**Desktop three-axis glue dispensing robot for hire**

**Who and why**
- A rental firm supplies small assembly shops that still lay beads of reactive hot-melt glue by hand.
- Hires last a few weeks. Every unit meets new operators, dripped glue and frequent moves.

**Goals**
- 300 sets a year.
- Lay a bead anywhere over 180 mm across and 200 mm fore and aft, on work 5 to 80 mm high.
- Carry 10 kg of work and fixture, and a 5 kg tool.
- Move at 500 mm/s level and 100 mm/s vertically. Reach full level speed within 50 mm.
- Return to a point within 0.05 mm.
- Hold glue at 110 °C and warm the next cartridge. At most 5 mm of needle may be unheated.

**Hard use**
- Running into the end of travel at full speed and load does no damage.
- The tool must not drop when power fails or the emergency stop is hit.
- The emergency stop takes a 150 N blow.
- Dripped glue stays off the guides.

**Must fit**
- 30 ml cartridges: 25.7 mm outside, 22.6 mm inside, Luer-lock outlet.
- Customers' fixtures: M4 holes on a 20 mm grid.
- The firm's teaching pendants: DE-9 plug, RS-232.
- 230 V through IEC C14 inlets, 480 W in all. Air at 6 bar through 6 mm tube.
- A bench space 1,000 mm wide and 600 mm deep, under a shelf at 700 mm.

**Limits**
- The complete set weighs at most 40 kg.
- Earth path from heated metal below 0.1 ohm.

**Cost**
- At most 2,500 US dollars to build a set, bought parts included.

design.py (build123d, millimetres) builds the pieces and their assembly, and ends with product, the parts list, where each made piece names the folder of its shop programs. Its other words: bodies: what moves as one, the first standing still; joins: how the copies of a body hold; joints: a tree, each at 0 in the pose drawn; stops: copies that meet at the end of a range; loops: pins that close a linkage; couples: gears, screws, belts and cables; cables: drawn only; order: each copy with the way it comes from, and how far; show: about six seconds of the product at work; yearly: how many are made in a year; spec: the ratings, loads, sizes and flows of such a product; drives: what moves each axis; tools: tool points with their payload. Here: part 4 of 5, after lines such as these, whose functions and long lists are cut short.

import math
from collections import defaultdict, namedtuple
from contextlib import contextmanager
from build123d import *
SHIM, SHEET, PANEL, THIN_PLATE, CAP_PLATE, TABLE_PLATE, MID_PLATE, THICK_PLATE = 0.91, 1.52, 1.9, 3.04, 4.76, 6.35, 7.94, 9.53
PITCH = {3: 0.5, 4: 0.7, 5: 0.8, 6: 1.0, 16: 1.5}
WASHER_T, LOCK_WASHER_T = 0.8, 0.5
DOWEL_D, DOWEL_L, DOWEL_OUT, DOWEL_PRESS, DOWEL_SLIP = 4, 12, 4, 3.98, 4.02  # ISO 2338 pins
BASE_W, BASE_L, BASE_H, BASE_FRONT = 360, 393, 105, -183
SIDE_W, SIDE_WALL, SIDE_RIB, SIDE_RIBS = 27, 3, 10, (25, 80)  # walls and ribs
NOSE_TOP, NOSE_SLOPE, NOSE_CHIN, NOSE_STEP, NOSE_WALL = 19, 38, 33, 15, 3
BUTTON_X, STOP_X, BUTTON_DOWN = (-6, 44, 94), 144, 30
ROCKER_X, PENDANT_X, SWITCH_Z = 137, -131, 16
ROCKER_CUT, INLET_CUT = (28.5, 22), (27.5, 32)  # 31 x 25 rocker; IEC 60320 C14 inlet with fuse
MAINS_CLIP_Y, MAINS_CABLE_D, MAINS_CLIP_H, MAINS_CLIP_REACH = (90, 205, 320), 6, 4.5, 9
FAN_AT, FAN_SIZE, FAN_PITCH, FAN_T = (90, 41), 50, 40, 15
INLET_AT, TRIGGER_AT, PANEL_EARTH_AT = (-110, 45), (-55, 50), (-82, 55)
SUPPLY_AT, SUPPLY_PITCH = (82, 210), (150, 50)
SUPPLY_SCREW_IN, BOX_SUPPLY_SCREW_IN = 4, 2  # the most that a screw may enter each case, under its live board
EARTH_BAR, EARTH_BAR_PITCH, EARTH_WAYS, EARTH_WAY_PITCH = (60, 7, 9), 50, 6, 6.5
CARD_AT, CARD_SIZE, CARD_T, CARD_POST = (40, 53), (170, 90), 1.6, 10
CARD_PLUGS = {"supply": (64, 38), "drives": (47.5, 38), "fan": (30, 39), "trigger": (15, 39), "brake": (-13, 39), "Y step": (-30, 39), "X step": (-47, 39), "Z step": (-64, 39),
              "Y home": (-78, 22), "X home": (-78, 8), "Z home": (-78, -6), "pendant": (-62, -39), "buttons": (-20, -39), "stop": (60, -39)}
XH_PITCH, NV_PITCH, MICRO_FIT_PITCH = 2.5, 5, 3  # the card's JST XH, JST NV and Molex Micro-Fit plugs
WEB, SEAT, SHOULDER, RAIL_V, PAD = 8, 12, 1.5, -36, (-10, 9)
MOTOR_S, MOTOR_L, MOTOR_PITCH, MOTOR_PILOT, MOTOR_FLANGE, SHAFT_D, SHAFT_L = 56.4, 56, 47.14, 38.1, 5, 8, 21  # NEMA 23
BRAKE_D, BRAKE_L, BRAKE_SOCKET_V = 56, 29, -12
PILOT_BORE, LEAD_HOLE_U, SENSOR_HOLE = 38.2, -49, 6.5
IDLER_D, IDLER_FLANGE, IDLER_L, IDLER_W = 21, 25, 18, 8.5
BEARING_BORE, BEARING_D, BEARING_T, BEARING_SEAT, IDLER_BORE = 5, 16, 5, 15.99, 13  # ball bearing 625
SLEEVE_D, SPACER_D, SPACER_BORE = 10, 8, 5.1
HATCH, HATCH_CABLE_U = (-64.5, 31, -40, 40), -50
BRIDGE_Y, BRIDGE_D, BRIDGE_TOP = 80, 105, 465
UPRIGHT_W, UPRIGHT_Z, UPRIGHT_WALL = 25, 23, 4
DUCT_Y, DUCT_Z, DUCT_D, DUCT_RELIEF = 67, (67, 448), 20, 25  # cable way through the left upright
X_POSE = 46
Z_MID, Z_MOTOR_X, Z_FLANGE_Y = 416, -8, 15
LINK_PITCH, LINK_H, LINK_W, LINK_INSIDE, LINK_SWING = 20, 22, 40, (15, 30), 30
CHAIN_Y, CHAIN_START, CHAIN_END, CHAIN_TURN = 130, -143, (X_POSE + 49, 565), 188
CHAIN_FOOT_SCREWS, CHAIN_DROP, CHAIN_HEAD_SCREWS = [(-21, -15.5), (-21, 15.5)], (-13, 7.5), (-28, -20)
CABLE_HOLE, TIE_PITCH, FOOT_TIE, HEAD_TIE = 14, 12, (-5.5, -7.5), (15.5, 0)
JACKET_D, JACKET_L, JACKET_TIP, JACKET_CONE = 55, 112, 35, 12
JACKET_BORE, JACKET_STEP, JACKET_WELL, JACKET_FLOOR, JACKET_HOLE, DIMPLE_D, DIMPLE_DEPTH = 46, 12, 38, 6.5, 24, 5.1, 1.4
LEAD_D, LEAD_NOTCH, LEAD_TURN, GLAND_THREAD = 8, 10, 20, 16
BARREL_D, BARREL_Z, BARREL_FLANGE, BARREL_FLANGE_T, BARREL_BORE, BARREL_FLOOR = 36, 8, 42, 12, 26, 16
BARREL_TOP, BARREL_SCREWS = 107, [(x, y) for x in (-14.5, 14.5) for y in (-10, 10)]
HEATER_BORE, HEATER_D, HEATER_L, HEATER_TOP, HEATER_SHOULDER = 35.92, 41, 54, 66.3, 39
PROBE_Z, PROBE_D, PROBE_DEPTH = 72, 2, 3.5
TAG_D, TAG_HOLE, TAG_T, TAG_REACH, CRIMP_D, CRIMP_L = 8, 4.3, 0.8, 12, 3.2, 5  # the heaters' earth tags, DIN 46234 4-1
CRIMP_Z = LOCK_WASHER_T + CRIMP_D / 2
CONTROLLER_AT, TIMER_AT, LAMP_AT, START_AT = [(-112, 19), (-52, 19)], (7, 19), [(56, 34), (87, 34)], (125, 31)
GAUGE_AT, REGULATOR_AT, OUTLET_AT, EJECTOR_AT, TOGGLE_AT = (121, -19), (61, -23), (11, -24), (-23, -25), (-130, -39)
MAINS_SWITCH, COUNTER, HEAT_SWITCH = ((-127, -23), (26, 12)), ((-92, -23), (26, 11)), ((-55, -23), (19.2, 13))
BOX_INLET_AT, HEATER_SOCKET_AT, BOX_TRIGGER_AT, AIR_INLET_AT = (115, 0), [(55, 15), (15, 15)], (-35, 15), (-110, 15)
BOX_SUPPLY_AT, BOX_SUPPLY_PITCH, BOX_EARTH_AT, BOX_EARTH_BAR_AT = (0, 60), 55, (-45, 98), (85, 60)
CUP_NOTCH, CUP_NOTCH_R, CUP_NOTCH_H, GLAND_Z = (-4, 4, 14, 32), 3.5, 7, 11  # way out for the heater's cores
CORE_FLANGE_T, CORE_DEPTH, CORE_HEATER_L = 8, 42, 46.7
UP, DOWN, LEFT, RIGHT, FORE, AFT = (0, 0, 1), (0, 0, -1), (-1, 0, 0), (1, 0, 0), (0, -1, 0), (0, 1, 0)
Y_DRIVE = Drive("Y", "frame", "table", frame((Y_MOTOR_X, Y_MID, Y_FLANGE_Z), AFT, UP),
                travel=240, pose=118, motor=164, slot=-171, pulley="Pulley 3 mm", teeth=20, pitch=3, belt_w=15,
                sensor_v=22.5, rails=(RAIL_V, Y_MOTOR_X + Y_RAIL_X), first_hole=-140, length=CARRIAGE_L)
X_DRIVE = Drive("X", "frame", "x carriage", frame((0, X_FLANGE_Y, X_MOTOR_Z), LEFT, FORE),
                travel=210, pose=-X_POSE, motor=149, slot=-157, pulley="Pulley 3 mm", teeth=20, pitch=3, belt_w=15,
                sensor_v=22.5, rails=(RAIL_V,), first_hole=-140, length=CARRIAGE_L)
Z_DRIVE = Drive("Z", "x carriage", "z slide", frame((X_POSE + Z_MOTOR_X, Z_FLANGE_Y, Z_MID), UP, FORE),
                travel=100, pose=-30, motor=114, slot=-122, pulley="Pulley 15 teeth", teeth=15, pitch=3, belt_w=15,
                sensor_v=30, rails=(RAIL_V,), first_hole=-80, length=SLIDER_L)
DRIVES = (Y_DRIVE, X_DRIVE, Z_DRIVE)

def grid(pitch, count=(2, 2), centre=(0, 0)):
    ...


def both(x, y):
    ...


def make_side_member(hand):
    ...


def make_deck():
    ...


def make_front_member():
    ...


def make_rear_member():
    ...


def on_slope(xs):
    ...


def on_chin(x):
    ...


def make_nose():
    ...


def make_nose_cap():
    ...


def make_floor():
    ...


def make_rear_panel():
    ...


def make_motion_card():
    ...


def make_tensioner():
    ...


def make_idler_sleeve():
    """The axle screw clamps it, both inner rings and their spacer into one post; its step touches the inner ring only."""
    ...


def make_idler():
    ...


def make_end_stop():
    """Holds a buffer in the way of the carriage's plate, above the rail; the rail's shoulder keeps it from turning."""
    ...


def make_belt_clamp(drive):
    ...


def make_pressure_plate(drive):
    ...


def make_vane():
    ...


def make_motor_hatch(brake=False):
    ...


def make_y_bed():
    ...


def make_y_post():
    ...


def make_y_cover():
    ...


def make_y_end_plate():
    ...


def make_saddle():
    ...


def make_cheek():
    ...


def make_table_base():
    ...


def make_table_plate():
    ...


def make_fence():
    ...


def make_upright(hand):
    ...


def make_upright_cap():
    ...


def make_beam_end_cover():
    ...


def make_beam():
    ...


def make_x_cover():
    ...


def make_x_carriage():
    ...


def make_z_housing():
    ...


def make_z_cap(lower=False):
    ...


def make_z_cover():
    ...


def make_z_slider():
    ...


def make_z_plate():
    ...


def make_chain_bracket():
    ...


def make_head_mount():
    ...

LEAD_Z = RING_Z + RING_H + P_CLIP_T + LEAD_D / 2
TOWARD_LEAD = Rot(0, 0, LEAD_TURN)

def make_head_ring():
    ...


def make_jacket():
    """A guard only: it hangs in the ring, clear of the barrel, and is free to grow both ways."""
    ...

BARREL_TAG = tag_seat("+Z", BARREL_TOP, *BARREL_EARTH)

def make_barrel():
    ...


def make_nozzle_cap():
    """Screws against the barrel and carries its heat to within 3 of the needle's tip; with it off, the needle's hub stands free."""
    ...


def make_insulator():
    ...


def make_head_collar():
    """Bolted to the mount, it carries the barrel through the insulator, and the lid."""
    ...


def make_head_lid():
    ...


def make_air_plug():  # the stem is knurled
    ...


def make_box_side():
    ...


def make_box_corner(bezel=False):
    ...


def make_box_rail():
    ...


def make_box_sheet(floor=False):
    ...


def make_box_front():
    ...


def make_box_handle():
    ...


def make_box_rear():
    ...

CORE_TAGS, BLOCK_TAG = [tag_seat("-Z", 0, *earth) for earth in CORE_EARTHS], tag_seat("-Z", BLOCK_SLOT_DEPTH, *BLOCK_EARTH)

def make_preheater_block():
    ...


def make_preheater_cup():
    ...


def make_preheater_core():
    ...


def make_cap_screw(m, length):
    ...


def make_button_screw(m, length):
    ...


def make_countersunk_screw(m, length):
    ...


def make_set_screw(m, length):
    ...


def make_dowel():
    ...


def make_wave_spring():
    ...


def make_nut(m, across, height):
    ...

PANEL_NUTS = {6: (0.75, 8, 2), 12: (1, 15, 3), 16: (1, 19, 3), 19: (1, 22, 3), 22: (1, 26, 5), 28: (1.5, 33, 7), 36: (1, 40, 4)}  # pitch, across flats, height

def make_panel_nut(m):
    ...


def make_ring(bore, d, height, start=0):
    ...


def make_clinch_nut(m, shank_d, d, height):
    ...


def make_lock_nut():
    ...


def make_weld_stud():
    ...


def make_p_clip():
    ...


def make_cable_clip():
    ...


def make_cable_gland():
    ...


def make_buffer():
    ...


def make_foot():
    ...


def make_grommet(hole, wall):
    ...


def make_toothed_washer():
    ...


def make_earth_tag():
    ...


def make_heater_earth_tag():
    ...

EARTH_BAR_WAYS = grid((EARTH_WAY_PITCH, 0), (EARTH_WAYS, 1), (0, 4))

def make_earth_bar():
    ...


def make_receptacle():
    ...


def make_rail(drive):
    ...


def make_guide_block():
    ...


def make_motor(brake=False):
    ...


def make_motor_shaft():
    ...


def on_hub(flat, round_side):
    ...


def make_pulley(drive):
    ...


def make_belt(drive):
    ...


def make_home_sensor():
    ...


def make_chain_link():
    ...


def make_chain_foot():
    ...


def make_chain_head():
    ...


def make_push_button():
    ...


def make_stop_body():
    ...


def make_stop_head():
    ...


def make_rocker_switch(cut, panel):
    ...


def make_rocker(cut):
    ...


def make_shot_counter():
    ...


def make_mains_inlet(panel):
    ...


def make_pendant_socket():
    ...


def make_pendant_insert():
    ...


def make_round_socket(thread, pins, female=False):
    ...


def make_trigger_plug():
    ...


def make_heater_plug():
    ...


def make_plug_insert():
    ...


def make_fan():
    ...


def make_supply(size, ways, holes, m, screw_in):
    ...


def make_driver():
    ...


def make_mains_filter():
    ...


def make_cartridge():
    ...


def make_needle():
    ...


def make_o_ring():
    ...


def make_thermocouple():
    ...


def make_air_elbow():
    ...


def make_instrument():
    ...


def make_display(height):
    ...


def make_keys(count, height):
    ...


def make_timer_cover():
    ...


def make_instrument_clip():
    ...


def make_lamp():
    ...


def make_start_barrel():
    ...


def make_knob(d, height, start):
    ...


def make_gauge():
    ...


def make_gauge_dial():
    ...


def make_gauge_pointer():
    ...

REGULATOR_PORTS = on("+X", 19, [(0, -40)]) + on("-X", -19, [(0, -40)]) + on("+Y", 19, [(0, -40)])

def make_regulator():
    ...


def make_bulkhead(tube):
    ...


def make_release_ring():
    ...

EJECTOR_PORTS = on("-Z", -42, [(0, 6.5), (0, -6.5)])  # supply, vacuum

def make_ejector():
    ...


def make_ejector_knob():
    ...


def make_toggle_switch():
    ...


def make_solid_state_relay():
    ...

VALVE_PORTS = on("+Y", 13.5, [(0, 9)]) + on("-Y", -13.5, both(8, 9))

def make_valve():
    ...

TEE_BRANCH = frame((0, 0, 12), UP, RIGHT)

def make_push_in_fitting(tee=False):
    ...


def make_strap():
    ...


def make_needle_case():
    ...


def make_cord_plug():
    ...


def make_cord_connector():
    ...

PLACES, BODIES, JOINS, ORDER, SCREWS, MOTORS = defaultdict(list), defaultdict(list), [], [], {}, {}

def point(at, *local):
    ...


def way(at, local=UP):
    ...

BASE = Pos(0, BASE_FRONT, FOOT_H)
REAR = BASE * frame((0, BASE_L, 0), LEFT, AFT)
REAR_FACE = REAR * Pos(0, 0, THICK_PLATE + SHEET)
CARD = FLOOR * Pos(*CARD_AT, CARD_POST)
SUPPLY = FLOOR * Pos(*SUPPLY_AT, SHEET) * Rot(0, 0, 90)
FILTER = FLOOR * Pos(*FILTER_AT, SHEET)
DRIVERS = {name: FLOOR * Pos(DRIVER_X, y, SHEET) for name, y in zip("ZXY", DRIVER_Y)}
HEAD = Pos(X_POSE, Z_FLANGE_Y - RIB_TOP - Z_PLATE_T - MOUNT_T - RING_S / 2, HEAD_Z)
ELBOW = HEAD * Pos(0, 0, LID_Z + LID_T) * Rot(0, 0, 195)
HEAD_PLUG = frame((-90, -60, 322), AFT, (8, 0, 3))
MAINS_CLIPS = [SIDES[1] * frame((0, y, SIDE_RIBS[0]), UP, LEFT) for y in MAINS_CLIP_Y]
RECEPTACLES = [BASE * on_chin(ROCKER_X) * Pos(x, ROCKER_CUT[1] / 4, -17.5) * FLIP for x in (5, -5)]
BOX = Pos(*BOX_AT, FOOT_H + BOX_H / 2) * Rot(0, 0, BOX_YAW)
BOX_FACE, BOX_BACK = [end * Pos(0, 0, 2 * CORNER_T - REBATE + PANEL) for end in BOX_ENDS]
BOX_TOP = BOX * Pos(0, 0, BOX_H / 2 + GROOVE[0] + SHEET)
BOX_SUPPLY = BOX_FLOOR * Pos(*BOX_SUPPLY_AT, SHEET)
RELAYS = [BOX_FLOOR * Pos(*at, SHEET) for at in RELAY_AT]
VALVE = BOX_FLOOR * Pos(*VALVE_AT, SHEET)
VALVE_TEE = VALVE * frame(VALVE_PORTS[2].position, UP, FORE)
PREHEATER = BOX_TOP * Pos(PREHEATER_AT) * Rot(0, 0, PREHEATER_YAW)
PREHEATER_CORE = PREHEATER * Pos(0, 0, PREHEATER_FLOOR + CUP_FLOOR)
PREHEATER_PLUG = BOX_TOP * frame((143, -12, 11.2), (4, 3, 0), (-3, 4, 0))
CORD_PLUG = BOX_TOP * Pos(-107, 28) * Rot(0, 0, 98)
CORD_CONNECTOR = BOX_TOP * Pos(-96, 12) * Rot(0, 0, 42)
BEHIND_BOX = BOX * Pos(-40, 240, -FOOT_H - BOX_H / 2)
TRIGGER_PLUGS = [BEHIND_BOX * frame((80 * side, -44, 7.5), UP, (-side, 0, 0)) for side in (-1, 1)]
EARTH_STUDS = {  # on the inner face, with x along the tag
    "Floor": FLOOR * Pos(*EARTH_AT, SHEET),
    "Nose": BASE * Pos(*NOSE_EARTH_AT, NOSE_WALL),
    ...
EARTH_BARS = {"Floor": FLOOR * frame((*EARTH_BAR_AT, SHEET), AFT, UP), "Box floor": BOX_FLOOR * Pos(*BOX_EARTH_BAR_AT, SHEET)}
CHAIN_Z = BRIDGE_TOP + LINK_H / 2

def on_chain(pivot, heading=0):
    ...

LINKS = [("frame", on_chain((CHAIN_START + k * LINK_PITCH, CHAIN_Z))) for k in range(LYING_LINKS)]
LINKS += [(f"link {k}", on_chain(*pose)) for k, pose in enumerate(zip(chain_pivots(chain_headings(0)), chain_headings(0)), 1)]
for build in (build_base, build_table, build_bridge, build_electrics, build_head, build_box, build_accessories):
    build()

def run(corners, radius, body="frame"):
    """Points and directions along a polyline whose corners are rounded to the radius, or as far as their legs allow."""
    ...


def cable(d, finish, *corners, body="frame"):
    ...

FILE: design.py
def coil(centre, a, b, degrees, grow=0, drift=(0, 0, 0)):
    """Corners of a loose coil with half-axes a and b; each turn is wider by grow and moved by drift."""
    corners = []
    for angle in degrees:
        turns, t = abs(angle - degrees[0]) / 360, math.radians(angle)
        corners.append(Vector(centre) + Vector(drift) * turns + (Vector(a) * math.cos(t) + Vector(b) * math.sin(t)) * (1 + grow * turns))
    return corners


def service_loop(x, y, z, r, start=0, turn=1, rise=6):
    """One slack, level turn."""
    return coil((x, y, z), (r, 0, 0), (0, r, 0), range(start, start + turn * 361, turn * 45), drift=(0, 0, rise))


def stub(at, spot, toward, length=12):
    """A terminal and the point in front of it."""
    return point(at, *spot), point(at, *(Vector(spot) + Vector(toward) * length))


def wire(finish, start, end, *via, d=2, body="frame"):
    return cable(d, finish, *start, *via, *end[::-1], body=body)


LIVE, NEUTRAL, EARTH, PLUS, MINUS, SIGNAL, BLACK, AIR = "brown plastic", "blue plastic", "green plastic", "red plastic", "black plastic", "grey plastic", "black rubber", "#3a7bd5 plastic"


def card_plug(name, dx=0, up=24):
    return stub(CARD, (CARD_PLUGS[name][0] + dx, CARD_PLUGS[name][1], CARD_T + 6), UP, up)


def driver_plug(name, y, out=14):
    return stub(DRIVERS[name], (37.25, y, 18), RIGHT, out)


def motor_plug(drive, v=0):
    return stub(drive.at, (drive.motor - MOTOR_S / 2 - 3, v, -47), LEFT, 18)


def sensor_lead(drive):
    u, v = drive.motor + LEAD_HOLE_U, drive.sensor_v
    return [point(drive.at, *p) for p in ((drive.sensor[0] - 13, v, WEB + 2), (u, v, WEB + 5), (u, v, -18))]


def supply_screw(k, up=22):
    return stub(SUPPLY, (99.5, 9 * k - 27, 16), UP, up)


def earth_tag(name, up=20):
    return stub(EARTH_STUDS[name], (11, 0, 7), UP, up)


def heater_tag(seat, out):
    return stub(seat, (TAG_REACH - CRIMP_L / 2, 0, CRIMP_Z), RIGHT, CRIMP_L / 2 + out)


def earth_way(name, k, out=16):
    x, z = EARTH_BAR_WAYS[k]
    return stub(EARTH_BARS[name], (x, 0, z), FORE, out)


def inlet_pins(at):
    return [stub(at, (*pin, -29), DOWN, 8) for pin in ((-7, 3), (7, 3), (0, 7))]


def up_the_bridge(lane, aside=0):
    x, y = aside - (BASE_W + UPRIGHT_W) / 2, BRIDGE_Y + DUCT_Y + lane
    return [(-100, y, DUCT_Z[0] + aside), (x, y, DUCT_Z[0] + aside), (x, y, DUCT_Z[1] - aside)]


def through_the_chain(d, start, lane, track, end, aside=0):
    """From the base up the left upright, through the beam and the drag chain, and behind the brake into the Z housing."""
    x, y, z = CHAIN_START + CHAIN_DROP[0], CHAIN_Y + CHAIN_DROP[1] + track, Z_MID + Z_DRIVE.motor + HATCH_CABLE_U
    lane_x, back = X_POSE + Z_MOTOR_X - track, Z_FLANGE_Y + MOTOR_L + BRAKE_L + 6
    rise = run([*start, *up_the_bridge(lane, aside), (x - 9, y, DUCT_Z[1] - aside), (x + 7, y, CHAIN_Z), (x + 35, y, CHAIN_Z)], 3.5 * d)
    links = [[body, point(at, LINK_PITCH / 2, 0, CHAIN_Y - y), way(at, RIGHT)] for body, at in LINKS[2:]]
    drop = [(CHAIN_END[0] - 5, y - 4, CHAIN_END[1]), (lane_x + 4, y - 14, CHAIN_END[1] - 2), (lane_x, back, z + 45), (lane_x, back, z), *end[::-1]]
    return {"d": d, "finish": BLACK, "through": rise + links + run(drop, 3.5 * d, X_DRIVE.mover)}


def robot_wiring():
    live, neutral, earth = inlet_pins(REAR_FACE * Pos(INLET_AT))
    rocker = [stub(at, (0, 0, 20), UP, 22) for at in RECEPTACLES]
    line, load = [[stub(FILTER, (x, y, 17), UP) for x in (10, -10)] for y in (19, -19)]
    fan = [stub(REAR * Pos(*FAN_AT, THICK_PLATE), (-FAN_SIZE / 2, y, -10), LEFT) for y in (-18, -15)]

    def along_the_clips(lift):
        return [point(at, MAINS_CLIP_REACH + lift, y, MAINS_CLIP_H) for at, y in ((MAINS_CLIPS[0], -20), (MAINS_CLIPS[-1], 20))]

    cables = [
        # the switch's two cores are double-insulated, and lie side by side in the clips
        wire(LIVE, rocker[0], live, *service_loop(126, -140, 56, 20), *along_the_clips(1.5), *service_loop(128, 162, 56, 18), d=3),
        wire(LIVE, rocker[1], line[0], *service_loop(122, -140, 46, 20), *along_the_clips(-1.5), d=3),
        wire(NEUTRAL, neutral, line[1], *service_loop(80, 165, 64, 20, 90)),
        wire(EARTH, earth, earth_tag("Floor"), *service_loop(90, 170, 72, 26, 90)),
        wire(EARTH, earth_way("Floor", 5), earth_tag("Rear panel", 28), *service_loop(112, 175, 82, 22)),
        wire(EARTH, earth_way("Floor", 1), earth_tag("Nose", 30), (132, 150, 60), *service_loop(95, -120, 66, 22, 0, -1), (113, -170, 56)),
        wire(LIVE, load[0], supply_screw(3)),
        wire(NEUTRAL, load[1], supply_screw(4)),
        wire(EARTH, earth_way("Floor", 0), supply_screw(2), (128, 145, 55)),
        wire(PLUS, supply_screw(0), card_plug("supply", 2)),
        wire(MINUS, supply_screw(1), card_plug("supply", -2)),
        wire(SIGNAL, card_plug("trigger"), stub(REAR_FACE * Pos(TRIGGER_AT), (0, 0, -16), DOWN), *service_loop(30, 60, 62, 25), d=4),
        wire(SIGNAL, card_plug("pendant", up=22), stub(BASE * on_chin(PENDANT_X), (0, 0, -9), (0.3, 0.75, -1), 36), (-50, -110, 62), (-75, -150, 60), d=4),
        wire(BLACK, driver_plug("Y", 20), motor_plug(Y_DRIVE), *service_loop(-18, 50, 30, 33, 180), (-18, 10, 42), (5, 40, 46), d=5),
        wire(BLACK, card_plug("Y home"), sensor_lead(Y_DRIVE), *service_loop(15, 0, 72, 35, 180, -1), d=2.4),
        wire(BLACK, driver_plug("X", 20, 20), motor_plug(X_DRIVE), *service_loop(-88, 85, 58, 40), (-45, 149.5, DUCT_Z[0]), *up_the_bridge(2.5), (-98, 149.5, DUCT_Z[1]), d=5),
        wire(BLACK, card_plug("X home", up=44), sensor_lead(X_DRIVE), *service_loop(-80, 60, 80, 40), (-38, 154, DUCT_Z[0]), *up_the_bridge(7), (-85, 154, DUCT_Z[1]), (-85, 140, 385), d=2.4),
        through_the_chain(5, [*driver_plug("Z", 20, 18), *service_loop(-92, -35, 62, 40), (-52, 110, 72), (-52, 144.5, DUCT_Z[0])], -2.5, 0, motor_plug(Z_DRIVE)),
        through_the_chain(2.4, [*card_plug("Z home", up=44), *service_loop(-98, -60, 78, 40), (-58, 140, DUCT_Z[0] + 6)], -7, 4, [*sensor_lead(Z_DRIVE), (34, 40, 480)]),
        through_the_chain(2.4, [*card_plug("brake", up=52), *service_loop(-85, -10, 86, 40, rise=4), (-48, 147, DUCT_Z[0] + 8)], 0, -4,
                          [*motor_plug(Z_DRIVE, BRAKE_SOCKET_V), (42, 64, 480)], aside=4),
    ]
    for k, name in enumerate("ZXY"):
        cables.append(wire(SIGNAL, card_plug(f"{name} step", up=17), driver_plug(name, -30, 16), d=4))
    contacts = [(x, 0, -35, "buttons", 2 * n, XH_PITCH) for n, x in enumerate(BUTTON_X, -1)] + [(STOP_X, 3 * n, -33, "stop", n, MICRO_FIT_PITCH) for n in (-1, 1)]
    for k, finish in enumerate((PLUS, MINUS)):
        taps = [driver_plug(name, 32 + 5 * k, 8 + 3 * k) for name in "ZXY"]
        cables += [wire(finish, a, b) for a, b in zip([card_plug("drives", (0.5 - k) * NV_PITCH, 20 + 3 * k), *taps], taps)]
        cables.append(wire(finish, card_plug("fan", 1.25 - 2.5 * k, 26), fan[k], (-32 - 2 * k, 20, 56), *service_loop(-50 - 2 * k, 175, 56, 18), (-34 - 2 * k, 200, 56), d=1.5))
        for x, y, depth, plug, pair, pitch in contacts:
            tab, lane = stub(BASE * on_slope([x])[0], (4.5 - 9 * k, y, depth), (0, -1, -1), 9), min(x, 115) + 4.5 - 9 * k
            bight = [(lane, BASE_FRONT + 70, 76 + y), (lane, BASE_FRONT + 70, 62 + y), (lane, BASE_FRONT + 5, 60 + y)]
            cables.append(wire(finish, card_plug(plug, (pair + k - 0.5) * pitch, 42), tab, *bight, d=1.5))
    return cables


def chain_ties():
    """Ties hold the cables to both ends of the drag chain."""
    ties, half, top = [], TIE_PITCH / 2, LINK_H / 2 + 1
    for at, (x, z), low in ((on_chain((CHAIN_START, CHAIN_Z)), FOOT_TIE, -7), (on_chain(CHAIN_END, 180), HEAD_TIE, -3)):
        loop = [(top, 0), (top, half), (low, half), (low, -half), (top, -half), (top, 0)]
        ties.append(cable(1, MINUS, *[point(at, x, y, z + across) for y, across in loop], body=X_DRIVE.mover if ties else "frame"))
    return ties


def box_wiring():
    def behind(at, x, y, depth, length=10):
        return stub(BOX_FACE * Pos(at), (x, y, -depth), DOWN, length)

    def terminal(at, k):
        return behind(at, 17.5 if k > 5 else -17.5, 15.5 - 6.2 * (k % 6), 81, 10 + k)

    def socket_pin(at, k):
        return stub(BOX_BACK * Pos(at) * Rot(0, 0, 72 * k), (3.8, 0, -16), DOWN, 8 + 2 * k)

    def fitting(k):
        return stub(VALVE * VALVE_PORTS[k], (0, 0, 4), UP, 36)

    def switched(at, k, load):
        """24 V through an instrument's contact to a load, and back."""
        return [wire(PLUS, supply[3], terminal(at, k), d=1.5), wire(PLUS, terminal(at, k + 1), load[0], d=1.5), wire(MINUS, load[1], supply[4], d=1.5)]

    def from_the_rear(finish, start, end, d=2):
        """The rear panel's leads lie in one slack loom, which lets it be drawn back and laid down."""
        k = next(lanes)
        x, y, z = 112 + 2 * (k % 4), 104 + 2 * (k % 4), 22 + 2 * (k // 4)
        return wire(finish, start, end, point(BOX, x, y, z), point(BOX, x, 176 - y, z), d=d)

    lanes = iter(range(20))
    live, neutral, earth = inlet_pins(BOX_BACK * Pos(BOX_INLET_AT))
    bar = [(*earth_way("Box floor", k), point(EARTH_BARS["Box floor"], EARTH_BAR_WAYS[k][0], -16, 45)) for k in range(EARTH_WAYS)]
    supply = [stub(BOX_SUPPLY, (31, 18 - 9 * k, 16), UP, 30 + 3 * k) for k in range(5)]
    mains, heat = [[behind(at, x, size[1] / 4, 25, 75) for x in (-5, 5)] for at, size in (MAINS_SWITCH, HEAT_SWITCH)]
    cables = [
        from_the_rear(LIVE, live, mains[0]), wire(LIVE, mains[1], supply[1]), wire(LIVE, mains[1], heat[0]), from_the_rear(NEUTRAL, neutral, supply[2]),
        from_the_rear(EARTH, earth, earth_tag("Box floor", 40)), wire(EARTH, bar[0], supply[0]), from_the_rear(EARTH, earth_tag("Box rear"), bar[3]),
        wire(EARTH, bar[4], earth_tag("Box front", 120)),
        wire(EARTH, bar[5], earth_tag("Box top", 8), *[point(BOX, *corner) for corner in service_loop(55, 0, 30, 45, 45)]),
    ]
    for controller, relay, socket, lamp, earthing in zip(CONTROLLER_AT, RELAYS, HEATER_SOCKET_AT, LAMP_AT, bar[1:]):
        poles = [stub(relay, (*at, 20), UP, 30) for at in grid((46, 28))]
        cables += switched(controller, 6, [behind(lamp, x, 0, 36, 70) for x in (-3, 3)])
        cables += [
            wire(LIVE, heat[1], terminal(controller, 5)), wire(NEUTRAL, supply[2], terminal(controller, 4)), wire(LIVE, heat[1], poles[2]),
            from_the_rear(LIVE, socket_pin(socket, 0), poles[3]), from_the_rear(NEUTRAL, socket_pin(socket, 3), supply[2]), from_the_rear(EARTH, socket_pin(socket, 4), earthing),
        ]
        for k, finish in enumerate((PLUS, MINUS)):
            cables += [wire(finish, terminal(controller, 2 + k), poles[k], d=1.5), from_the_rear(finish, socket_pin(socket, 1 + k), terminal(controller, 8 + k), d=1.5)]
    feed, permit, bead = [stub(BOX_BACK * Pos(BOX_TRIGGER_AT) * Rot(0, 0, 120 * k), (2.9, 0, -16), DOWN) for k in range(3)]
    timed, common, robot = [behind(TOGGLE_AT, x, 0, 16, 95) for x in (-4, 0, 4)]
    solenoid, counter = [stub(VALVE, (x, 24, 16), UP, 30) for x in (44, 52)], [behind(COUNTER[0], x, 0, 25, 90) for x in (-4, 4)]
    cables += [from_the_rear(PLUS, *ends, d=1.5) for ends in ((feed, supply[3]), (permit, terminal(TIMER_AT, 4)), (bead, robot))]
    cables += [wire(PLUS, *ends, d=1.5) for ends in ((terminal(TIMER_AT, 4), terminal(TIMER_AT, 10)), (terminal(TIMER_AT, 11), timed), (common, solenoid[0]), (common, counter[0]))]
    cables += [wire(MINUS, supply[4], end, d=1.5) for end in (terminal(TIMER_AT, 5), solenoid[1], counter[1])]
    cables += [wire(finish, terminal(TIMER_AT, 7 + k), behind(START_AT, 0, 8 * k - 4, 45, 50), d=1.5) for k, finish in enumerate((PLUS, MINUS))]
    ports = [stub(BOX_FACE * Pos(REGULATOR_AT) * at, (0, 0, -10), UP, 30) for at in REGULATOR_PORTS]
    drive, vacuum = [stub(BOX_FACE * Pos(EJECTOR_AT) * at, (0, 0, -10), UP, reach) for at, reach in zip(EJECTOR_PORTS, (85, 30))]
    return cables + [
        wire(AIR, stub(BOX_BACK * Pos(AIR_INLET_AT), (0, 0, -10), DOWN, 40), ports[0], *[point(BOX, *corner) for corner in service_loop(100, 0, 8, 28, 0, -1, -8)], point(BOX, 115, -70, -8), d=6),
        wire(AIR, ports[1], stub(VALVE_TEE, (0, 0, 16), UP, 28), point(BOX, 18, -96, -26), d=6),
        wire(AIR, ports[2], behind(GAUGE_AT, 0, 0, 30, 30), point(BOX, 95, -85, 12), d=6),
        wire(AIR, fitting(0), behind(OUTLET_AT, 0, 0, 10, 40), point(BOX, -2, 24, -38), d=6),
        wire(AIR, stub(VALVE_TEE * TEE_BRANCH, (0, 0, 8), UP, 24), drive, d=6),
        wire(AIR, fitting(1), vacuum, d=6),
    ]


def loose_leads():
    lead = [p + Vector(0, -11 * ((p.X - 40) / 60) ** 2, 0) for p in coil((40, -42, 296), (56, 0, 0), (0, 0, 57), range(60, 811, 30), 0.085)]
    tube = coil((55, -98, 329), (35, 0, -7), (-9, 16, 34), range(180, 1171, 30), 0.05, (0, -3.5, 0))
    round_preheater = coil((40, -3, 9), (56, 0, 0), (-10, 84, 5), range(30, -241, -30)) + coil((41, -7, 22), (54, 0, 0), (-5, 80, -1), range(90, -271, -30))
    hank = [(-109 - 14 * math.sin(t) + (17 + 0.3 * t) * math.sin(2 * t), -8 + (90 + t) * math.sin(t), 1 + 0.8 * t) for t in map(math.radians, range(210, 1591, 30))]
    spare = coil((-12, 116, 5), (80, 0, 0), (0, 82, 0), range(0, 391, 30), 0, (0, 0, 6))

    trigger = [point(BEHIND_BOX, *corner) for corner in coil((0, 0, 2), (44, 0, 0), (0, 44, 0), range(-90, 991, 45), 0, (0, 0, 4))]  # from the robot to the box
    outlet, gland = HEAD * TOWARD_LEAD * Pos(0, 0, LEAD_Z), PREHEATER * Pos(0, 0, GLAND_Z)
    stripped, gap = JACKET_D / 2, (JACKET_BORE + BARREL_FLANGE) / 4  # where the leads' sleeves end, and where the head's cores run down
    cores, thermocouple = ((-2.2, LIVE), (2.2, NEUTRAL)), ((-1, PLUS), (1, MINUS))

    def on_top(corners):
        return [point(BOX_TOP, *corner) for corner in corners]

    return [
        wire(BLACK, stub(outlet, (stripped, 0, 0), RIGHT, 36), stub(HEAD_PLUG, (0, 0, 44), UP, 40), (98, -52, 340), *lead, d=LEAD_D, body="z slide"),
        *[cable(1.4, finish, point(outlet, stripped, y, 1), *[point(outlet * Rot(0, 0, turn + 2.5 * y), gap, 0, z) for turn, z in ((0, 1), (14, -8), (28, -17), (28, HEATER_TOP - LEAD_Z + 3))],
                point(outlet * Rot(0, 0, 28 + 2.5 * y), HEATER_D / 2, 0, HEATER_TOP - LEAD_Z - 9), body="z slide") for y, finish in cores],
        cable(1.4, EARTH, point(outlet, stripped, 0, 1), *[point(outlet * Rot(0, 0, turn), gap, 0, z) for turn, z in ((0, 1), (14, 6), (28, BARREL_TOP + CRIMP_Z - LEAD_Z))],
              *heater_tag(HEAD * BARREL_TAG, 5)[::-1], body="z slide"),
        *[cable(1, finish, point(outlet, stripped, y, -1.5), point(outlet, gap, y, -1.5), point(outlet, gap - 0.5, y, PROBE_Z - LEAD_Z), body="z slide") for y, finish in thermocouple],
        *[cable(1.4, finish, point(gland, x, stripped, -1), point(gland, x, HEATER_D / 2 - 1, -4), point(gland, x, HEATER_D / 2 - 1, -0.7)) for x, finish in cores],
        cable(1.4, EARTH, point(gland, 0, stripped, -1), *heater_tag(PREHEATER_CORE * CORE_TAGS[0], 2)[::-1]),
        wire(EARTH, heater_tag(PREHEATER_CORE * CORE_TAGS[1], 3), heater_tag(PREHEATER * BLOCK_TAG, 3), d=1.4),
        *[cable(1, finish, point(gland, 2.6 * side, stripped, 1), *[point(gland, 3.5 * side, HEATER_D / 2 - 1, z) for z in (-4, -0.7)]) for side, finish in thermocouple],
        cable(4, "clear", *stub(ELBOW, (8, 0, 10), RIGHT, 30), *tube, (5, -90, 360), body="z slide"),
        wire(BLACK, stub(gland, (0, stripped, 0), AFT, 55), stub(PREHEATER_PLUG, (0, 0, 44), UP, 25), *on_top(round_preheater), d=LEAD_D),
        wire(BLACK, stub(CORD_PLUG, (0, 0, 10), LEFT), stub(CORD_CONNECTOR, (0, 0, 9), LEFT), *on_top(hank), d=6.5),
        cable(6, "clear", *on_top(spare)),
        wire(BLACK, *[stub(at, (0, 0, 34), UP) for at in TRIGGER_PLUGS], *trigger, d=4),
        # the ties that keep the coils
        cable(2, "white plastic", *on_top(coil((33, 73, 20), (0, 15, 0), (0, 0, 13), range(0, 361, 45)))),
        cable(3, "clear", *on_top(coil((-109, -16, 14), (15, 0, 0), (0, 0, 13), range(0, 1441, 45), 0, (0, 4, 0)))),
        cable(2, "white plastic", *coil((46, -89, 366), (0, 8, 0), (0, 0, 7), range(0, 361, 45)), body="z slide"),
    ]


# ---------------------------------------------------------------- assembly


def copies(name, piece):
    return [at * piece for at in PLACES[name]]


if __name__ == "__main__":
    assembly = Compound(children=[
        *copies("Y bed", make_y_bed()),  # Y bed
        *copies("Dowel", make_dowel()),  # Dowel
        *copies("Y rail", make_rail(Y_DRIVE)),  # Y rail
        *copies("Guide block", make_guide_block()),  # Guide block
        *copies("End stop", make_end_stop()),  # End stop
        *copies("Buffer", make_buffer()),  # Buffer
        *copies("Sensor grommet", make_grommet(SENSOR_HOLE, WEB)),  # Sensor grommet
        *copies("Home sensor", make_home_sensor()),  # Home sensor
        *copies("Stepper motor", make_motor()),  # Stepper motor
        *copies("Motor shaft", make_motor_shaft()),  # Motor shaft
        *copies("Pulley 3 mm", make_pulley(Y_DRIVE)),  # Pulley 3 mm
        *copies("Tensioner", make_tensioner()),  # Tensioner

        *copies("Washer M4", make_ring(4.3, 9, WASHER_T)),  # Washer M4
        *copies("Idler sleeve", make_idler_sleeve()),  # Idler sleeve
        *copies("Idler", make_idler()),  # Idler
        *copies("Bearing outer ring", make_ring(9.1, BEARING_D, BEARING_T)),  # Bearing outer ring
        *copies("Bearing inner ring", make_ring(BEARING_BORE, 8.5, BEARING_T)),  # Bearing inner ring
        *copies("Bearing spacer", make_ring(SPACER_BORE, SPACER_D, IDLER_L - 2 * BEARING_T)),  # Bearing spacer
        *copies("Belt clamp 3 mm", make_belt_clamp(Y_DRIVE)),  # Belt clamp 3 mm
        *copies("Y belt", make_belt(Y_DRIVE)),  # Y belt
        *copies("Pressure plate 15", make_pressure_plate(Y_DRIVE)),  # Pressure plate 15
        *copies("Saddle", make_saddle()),  # Saddle
        *copies("Vane", make_vane()),  # Vane
        *copies("Y post", make_y_post()),  # Y post
        *copies("Front member", make_front_member()),  # Front member
        *copies("Rear member", make_rear_member()),  # Rear member
        *copies("Deck", make_deck()),  # Deck
        *copies("Left side member", make_side_member(-1)),  # Left side member
        *copies("Right side member", make_side_member(1)),  # Right side member
        *copies("Cable clip", make_cable_clip()),  # Cable clip
        *copies("Y end plate", make_y_end_plate()),  # Y end plate
        *copies("Y cover", make_y_cover()),  # Y cover
        *copies("Cheek", make_cheek()),  # Cheek
        *copies("Table base", make_table_base()),  # Table base
        *copies("Table plate", make_table_plate()),  # Table plate
        *copies("Fence", make_fence()),  # Fence
        *copies("Beam", make_beam()),  # Beam
        *copies("X rail", make_rail(X_DRIVE)),  # X rail
        *copies("X belt", make_belt(X_DRIVE)),  # X belt
        *copies("X carriage", make_x_carriage()),  # X carriage
        *copies("Left upright", make_upright(-1)),  # Left upright
        *copies("Right upright", make_upright(1)),  # Right upright
        *copies("Upright grommet", make_grommet(DUCT_D, UPRIGHT_WALL)),  # Upright grommet
        *copies("Motor hatch", make_motor_hatch()),  # Motor hatch
        *copies("Base grommet", make_grommet(DUCT_D, SIDE_WALL)),  # Base grommet
        *copies("Beam end cover", make_beam_end_cover()),  # Beam end cover
        *copies("Upright cap", make_upright_cap()),  # Upright cap
        *copies("X cover", make_x_cover()),  # X cover
        *copies("Nose", make_nose()),  # Nose
        *copies("Toothed washer", make_toothed_washer()),  # Toothed washer
        *copies("Earth tag", make_earth_tag()),  # Earth tag
        *copies("Push button", make_push_button()),  # Push button
        *copies("Start button", make_push_button()),  # Start button
        *copies("Start button ring", make_ring(14.5, 15.5, 1.2, 1)),  # Start button ring
        *copies("Emergency stop", make_stop_body()),  # Emergency stop
        *copies("Emergency stop head", make_stop_head()),  # Emergency stop head
        *copies("Mains switch", make_rocker_switch(ROCKER_CUT, NOSE_WALL)),  # Mains switch
        *copies("Mains rocker", make_rocker(ROCKER_CUT)),  # Mains rocker
        *copies("Receptacle", make_receptacle()),  # Receptacle
        *copies("Pendant socket", make_pendant_socket()),  # Pendant socket
        *copies("Pendant socket insert", make_pendant_insert()),  # Pendant socket insert
        *copies("Nose cap", make_nose_cap()),  # Nose cap
        *copies("Floor", make_floor()),  # Floor
        *copies("Standoff", make_ring(3, 4.2, CARD_POST)),  # Standoff
        *copies("Earth bar", make_earth_bar()),  # Earth bar
        *copies("Power supply", make_supply((215, 115, 30), 7, grid(SUPPLY_PITCH), 4, SUPPLY_SCREW_IN)),  # Power supply
        *copies("Stepper driver", make_driver()),  # Stepper driver
        *copies("Mains filter", make_mains_filter()),  # Mains filter
        *copies("Motion card", make_motion_card()),  # Motion card
        *copies("Foot", make_foot()),  # Foot
        *copies("Rear panel", make_rear_panel()),  # Rear panel
        *copies("Mains inlet", make_mains_inlet(SHEET)),  # Mains inlet
        *copies("Trigger socket", make_round_socket(12, 3)),  # Trigger socket
        *copies("Fan", make_fan()),  # Fan
        *copies("Z housing", make_z_housing()),  # Z housing
        *copies("Brake motor", make_motor(brake=True)),  # Brake motor
        *copies("Brake motor shaft", make_motor_shaft()),  # Brake motor shaft
        *copies("Z motor hatch", make_motor_hatch(brake=True)),  # Z motor hatch
        *copies("Z grommet", make_grommet(DUCT_D, SHEET)),  # Z grommet
        *copies("Z rail", make_rail(Z_DRIVE)),  # Z rail
        *copies("Pulley 15 teeth", make_pulley(Z_DRIVE)),  # Pulley 15 teeth
        *copies("Z belt", make_belt(Z_DRIVE)),  # Z belt
        *copies("Z slider", make_z_slider()),  # Z slider
        *copies("Upper Z cap", make_z_cap()),  # Upper Z cap
        *copies("Lower Z cap", make_z_cap(lower=True)),  # Lower Z cap
        *copies("Z cover", make_z_cover()),  # Z cover
        *copies("Z plate", make_z_plate()),  # Z plate
        *copies("Chain bracket", make_chain_bracket()),  # Chain bracket
        *copies("Chain foot", make_chain_foot()),  # Chain foot
        *copies("Chain link", make_chain_link()),  # Chain link
        *copies("Chain head", make_chain_head()),  # Chain head
        *copies("Head ring", make_head_ring()),  # Head ring
        *copies("Head mount", make_head_mount()),  # Head mount
        *copies("Barrel", make_barrel()),  # Barrel
        *copies("Head heater", make_ring(HEATER_BORE, HEATER_D, HEATER_L)),  # Head heater
        *copies("Thermocouple", make_thermocouple()),  # Thermocouple
        *copies("Heater earth tag", make_heater_earth_tag()),  # Heater earth tag
        *copies("Jacket", make_jacket()),  # Jacket
        *copies("Wave spring", make_wave_spring()),  # Wave spring
        *copies("Nozzle cap", make_nozzle_cap()),  # Nozzle cap
        *copies("Insulator", make_insulator()),  # Insulator
        *copies("Head collar", make_head_collar()),  # Head collar
        *copies("P-clip", make_p_clip()),  # P-clip
        *copies("Cartridge", make_cartridge()),  # Cartridge
        *copies("Needle", make_needle()),  # Needle
        *copies("Head lid", make_head_lid()),  # Head lid
        *copies("Air plug", make_air_plug()),  # Air plug
        *copies("O-ring", make_o_ring()),  # O-ring
        *copies("Air elbow", make_air_elbow()),  # Air elbow
        *copies("Heater plug insert", make_plug_insert()),  # Heater plug insert
        *copies("Heater plug", make_heater_plug()),  # Heater plug
        *copies("Box side", make_box_side()),  # Box side
        *copies("Box rail", make_box_rail()),  # Box rail
        *copies("Box corner", make_box_corner()),  # Box corner
        *copies("Box bezel", make_box_corner(bezel=True)),  # Box bezel
        *copies("Box front", make_box_front()),  # Box front
        *copies("Weld stud", make_weld_stud()),  # Weld stud
        *copies("Temperature controller", make_instrument()),  # Temperature controller
        *copies("Temperature controller display", make_display(20)),  # Temperature controller display
        *copies("Temperature controller keys", make_keys(4, 8)),  # Temperature controller keys
        *copies("Instrument clip", make_instrument_clip()),  # Instrument clip
        *copies("Timer", make_instrument()),  # Timer
        *copies("Timer display", make_display(13)),  # Timer display
        *copies("Timer keys", make_keys(5, 17)),  # Timer keys
        *copies("Timer cover", make_timer_cover()),  # Timer cover
        *copies("Alarm lamp", make_lamp()),  # Alarm lamp
        *copies("Shot button", make_start_barrel()),  # Shot button
        *copies("Shot button cap", make_knob(21.5, 4, 9)),  # Shot button cap
        *copies("Gauge", make_gauge()),  # Gauge
        *copies("Gauge dial", make_gauge_dial()),  # Gauge dial
        *copies("Gauge pointer", make_gauge_pointer()),  # Gauge pointer
        *copies("Air outlet", make_bulkhead(4)),  # Air outlet
        *copies("Air outlet ring", make_release_ring()),  # Air outlet ring
        *copies("Ejector", make_ejector()),  # Ejector
        *copies("Ejector knob", make_ejector_knob()),  # Ejector knob
        *copies("Regulator", make_regulator()),  # Regulator
        *copies("Mode switch", make_toggle_switch()),  # Mode switch
        *copies("Mode switch lever", make_knob(4.5, 11, 6)),  # Mode switch lever
        *copies("Box mains switch", make_rocker_switch(MAINS_SWITCH[1], PANEL)),  # Box mains switch
        *copies("Box mains rocker", make_rocker(MAINS_SWITCH[1])),  # Box mains rocker
        *copies("Heat switch", make_rocker_switch(HEAT_SWITCH[1], PANEL)),  # Heat switch
        *copies("Heat rocker", make_rocker(HEAT_SWITCH[1])),  # Heat rocker
        *copies("Shot counter", make_shot_counter()),  # Shot counter
        *copies("Box handle", make_box_handle()),  # Box handle
        *copies("Box floor", make_box_sheet(floor=True)),  # Box floor
        *copies("Solid-state relay", make_solid_state_relay()),  # Solid-state relay
        *copies("Box supply", make_supply((78, 51, 28), 5, both(BOX_SUPPLY_PITCH / 2, 0), 3, BOX_SUPPLY_SCREW_IN)),  # Box supply
        *copies("Washer M3", make_ring(3.2, 9, WASHER_T)),  # Washer M3
        *copies("Solenoid valve", make_valve()),  # Solenoid valve
        *copies("Push-in fitting", make_push_in_fitting()),  # Push-in fitting
        *copies("Push-in tee", make_push_in_fitting(tee=True)),  # Push-in tee
        *copies("Box top", make_box_sheet()),  # Box top
        *copies("Box rear", make_box_rear()),  # Box rear
        *copies("Box mains inlet", make_mains_inlet(PANEL)),  # Box mains inlet
        *copies("Heater socket", make_round_socket(16, 5, female=True)),  # Heater socket
        *copies("Air inlet", make_bulkhead(6)),  # Air inlet
        *copies("Strap", make_strap()),  # Strap
        *copies("Preheater core", make_preheater_core()),  # Preheater core
        *copies("Preheater heater", make_ring(HEATER_BORE, HEATER_D, CORE_HEATER_L)),  # Preheater heater
        *copies("Preheater cup", make_preheater_cup()),  # Preheater cup
        *copies("Preheater block", make_preheater_block()),  # Preheater block
        *copies("Cable gland", make_cable_gland()),  # Cable gland
        *copies("Trigger plug", make_trigger_plug()),  # Trigger plug
        *copies("Cord plug", make_cord_plug()),  # Cord plug
        *copies("Cord connector", make_cord_connector()),  # Cord connector
        *copies("Needle case", make_needle_case()),  # Needle case
        *copies("Black cap screw M4x10", make_cap_screw(4, 10)),  # Black cap screw M4x10
        *copies("Black cap screw M4x12", make_cap_screw(4, 12)),  # Black cap screw M4x12
        *copies("Black cap screw M5x12", make_cap_screw(5, 12)),  # Black cap screw M5x12
        *copies("Button screw M3x4", make_button_screw(3, 4)),  # Button screw M3x4
        *copies("Button screw M3x6", make_button_screw(3, 6)),  # Button screw M3x6
        *copies("Button screw M3x8", make_button_screw(3, 8)),  # Button screw M3x8
        *copies("Button screw M3x10", make_button_screw(3, 10)),  # Button screw M3x10
        *copies("Button screw M4x5", make_button_screw(4, 5)),  # Button screw M4x5
        *copies("Button screw M4x6", make_button_screw(4, 6)),  # Button screw M4x6
        *copies("Button screw M4x8", make_button_screw(4, 8)),  # Button screw M4x8
        *copies("Button screw M4x10", make_button_screw(4, 10)),  # Button screw M4x10
        *copies("Button screw M4x12", make_button_screw(4, 12)),  # Button screw M4x12
        *copies("Button screw M4x20", make_button_screw(4, 20)),  # Button screw M4x20
        *copies("Button screw M4x25", make_button_screw(4, 25)),  # Button screw M4x25
        *copies("Button screw M5x10", make_button_screw(5, 10)),  # Button screw M5x10
        *copies("Button screw M5x16", make_button_screw(5, 16)),  # Button screw M5x16
        *copies("Button screw M5x20", make_button_screw(5, 20)),  # Button screw M5x20
        *copies("Cap screw M3x8", make_cap_screw(3, 8)),  # Cap screw M3x8
        *copies("Cap screw M3x12", make_cap_screw(3, 12)),  # Cap screw M3x12
        *copies("Cap screw M3x20", make_cap_screw(3, 20)),  # Cap screw M3x20
        *copies("Cap screw M3x22", make_cap_screw(3, 22)),  # Cap screw M3x22
        *copies("Cap screw M3x30", make_cap_screw(3, 30)),  # Cap screw M3x30
        *copies("Cap screw M4x12", make_cap_screw(4, 12)),  # Cap screw M4x12
        *copies("Cap screw M4x16", make_cap_screw(4, 16)),  # Cap screw M4x16
        *copies("Cap screw M4x20", make_cap_screw(4, 20)),  # Cap screw M4x20
        *copies("Cap screw M4x40", make_cap_screw(4, 40)),  # Cap screw M4x40
        *copies("Cap screw M4x50", make_cap_screw(4, 50)),  # Cap screw M4x50
        *copies("Cap screw M4x55", make_cap_screw(4, 55)),  # Cap screw M4x55
        *copies("Cap screw M5x12", make_cap_screw(5, 12)),  # Cap screw M5x12
        *copies("Cap screw M5x25", make_cap_screw(5, 25)),  # Cap screw M5x25
        *copies("Cap screw M5x35", make_cap_screw(5, 35)),  # Cap screw M5x35
        *copies("Cap screw M6x16", make_cap_screw(6, 16)),  # Cap screw M6x16
        *copies("Clinch nut M3", make_clinch_nut(3, 4.2, 6.3, 1.5)),  # Clinch nut M3
        *copies("Clinch nut M4", make_clinch_nut(4, 5.4, 7.9, 2)),  # Clinch nut M4
        *copies("Countersunk screw M3x10", make_countersunk_screw(3, 10)),  # Countersunk screw M3x10
        *copies("Countersunk screw M4x12", make_countersunk_screw(4, 12)),  # Countersunk screw M4x12
        *copies("Countersunk screw M4x16", make_countersunk_screw(4, 16)),  # Countersunk screw M4x16
        *copies("Lock nut M4", make_lock_nut()),  # Lock nut M4
        *copies("Nut M4", make_nut(4, 7, 3.2)),  # Nut M4
        *copies("Panel nut M6", make_panel_nut(6)),  # Panel nut M6
        *copies("Panel nut M12", make_panel_nut(12)),  # Panel nut M12
        *copies("Panel nut M16", make_panel_nut(16)),  # Panel nut M16
        *copies("Panel nut M19", make_panel_nut(19)),  # Panel nut M19
        *copies("Panel nut M22", make_panel_nut(22)),  # Panel nut M22
        *copies("Panel nut M28", make_panel_nut(28)),  # Panel nut M28
        *copies("Panel nut M36", make_panel_nut(36)),  # Panel nut M36
        *copies("Set screw M3x4", make_set_screw(3, 4)),  # Set screw M3x4
        *copies("Set screw M3x10", make_set_screw(3, 10)),  # Set screw M3x10
        *copies("Set screw M5x10", make_set_screw(5, 10)),  # Set screw M5x10
    ])

# ---------------------------------------------------------------- product

SILVER, GOLD, DARK, GREY = "#d9d9d5 anodised", "#c9a04c anodised", "#18181a anodised", "#6e6a68 anodised"
MADE = [
    ("aluminium 6063-T6", SILVER, ["Left side member", "Right side member", "Deck", "Nose", "Y bed", "Y cover", "Left upright", "Right upright", "Beam", "X cover", "Z housing",
                                   "Z cover", "Box side", "Box rail"]),
    ("aluminium 6061-T6", SILVER, ["Rear member", "Nose cap", "Cheek", "Table plate", "Upper Z cap", "Lower Z cap", "Z plate", "Z slider", "X carriage", "Box bezel",
                                   "Preheater block", "Front member", "Saddle"]),
    ("aluminium 6061-T6", "aluminium", ["Y post", "End stop", "Tensioner", "Idler", "Belt clamp 3 mm", "Barrel", "Air plug"]),
    ("aluminium 6061-T6", GOLD, ["Head mount", "Head ring", "Head collar", "Head lid", "Preheater core"]),
    ("aluminium 6061-T6", DARK, ["Fence"]),
    ("aluminium 6061-T6", GREY, ["Box corner", "Box handle"]),
    ("aluminium 5052-H32", SILVER, ["Y end plate", "Upright cap", "Beam end cover", "Motor hatch", "Z motor hatch", "Rear panel", "Box top", "Box floor", "Box front", "Box rear"]),
    ("aluminium 5052-H32", DARK, ["Table base"]),
    ("galvanised steel DX51D", "zinc steel", ["Floor"]),
    ("structural steel S355", "#8d9296 paint", ["Chain bracket"]),
    ("stainless steel 304", "stainless steel", ["Vane", "Pressure plate 15"]),
    ("stainless steel 303", "stainless steel", ["Idler sleeve"]),
    ("brass C360", "brass", ["Nozzle cap"]),
    ("PTFE", "white plastic", ["Jacket", "Preheater cup"]),
    ("phenolic laminate", "brown plastic", ["Insulator"]),
    ("FR4", "green plastic", ["Motion card"]),
]


def threads(d, pitch, places, length, male=False):
    """Threads that start at each place and run into the part."""
    return [{"male": male, "d": d, "pitch": pitch, "from": point(at), "to": point(at, 0, 0, -length)} for at in places]


def bush(d, length, pitch=1, start=0):
    return threads(d, pitch, [Pos(0, 0, start)], length, male=True)


def unit(bought, material, grams, finishes, **words):
    """A bought unit: its parts and their finishes; the first part carries the mass and the threads."""
    words |= {"grams": grams} if grams else {}
    return {name: {"bought": bought, "material": material, "finish": finish} | ({} if k else words) for k, (name, finish) in enumerate(finishes.items())}


MOTOR, CHAIN, PLASTIC = "hybrid stepper motor NEMA 23 x 56, 1.2 N m, 2.8 A, D-shaft 8", "drag chain 15 x 30, pitch 20, R38", "black plastic"
BRAKE_MOTOR = f"{MOTOR}, with enclosed spring-applied brake 1 N m, 24 V 7 W"
PIECES = {name: {"folder": name.lower().replace(" ", "_"), "material": material, "finish": finish} for material, finish, names in MADE for name in names}
PIECES |= {name: {"bought": size, "finish": "blackened steel" if name.startswith(("Black", "Set")) else "stainless steel"} for name, size in SCREWS.items()}
PIECES |= {name: {"bought": size} for name, size in {
    "Nut M4": "ISO4032 M4", "Clinch nut M3": "CLINCH M3", "Clinch nut M4": "CLINCH M4", "Standoff": f"STANDOFF M3x{CARD_POST}", "Lock nut M4": "ISO10511 M4",
    "Washer M4": "ISO7089 M4", "Dowel": f"ISO2338 {DOWEL_D}x{DOWEL_L}", "Bearing inner ring": "BEARING 625", "Bearing outer ring": "BEARING 625"}.items()}
PIECES["O-ring"] = {"bought": "ORING 19x2", "material": "rubber FKM"}
for drive in DRIVES:
    PIECES |= unit(f"miniature profile rail 15 x {drive.rail_l}", "steel", round(1.06 * drive.rail_l), {f"{drive.name} rail": "steel"})
    PIECES |= unit(f"timing belt, pitch {drive.pitch}, {drive.belt_teeth} teeth, {drive.belt_w} wide", "rubber", 8 * drive.pitch, {f"{drive.name} belt": BLACK})
    PIECES |= unit(f"timing pulley, pitch {drive.pitch}, {drive.teeth} teeth, bore {SHAFT_D}", "aluminium", 12, {drive.pulley: "aluminium"}, threads=threads(3, PITCH[3], on_hub(8, 8), 4))
for m, (pitch, _, height) in PANEL_NUTS.items():
    PIECES |= unit(f"panel nut M{m}x{pitch}", "brass", None, {f"Panel nut M{m}": PLASTIC if m == 28 else "nickel"}, threads=threads(m, pitch, [Pos(0, 0, height)], height))
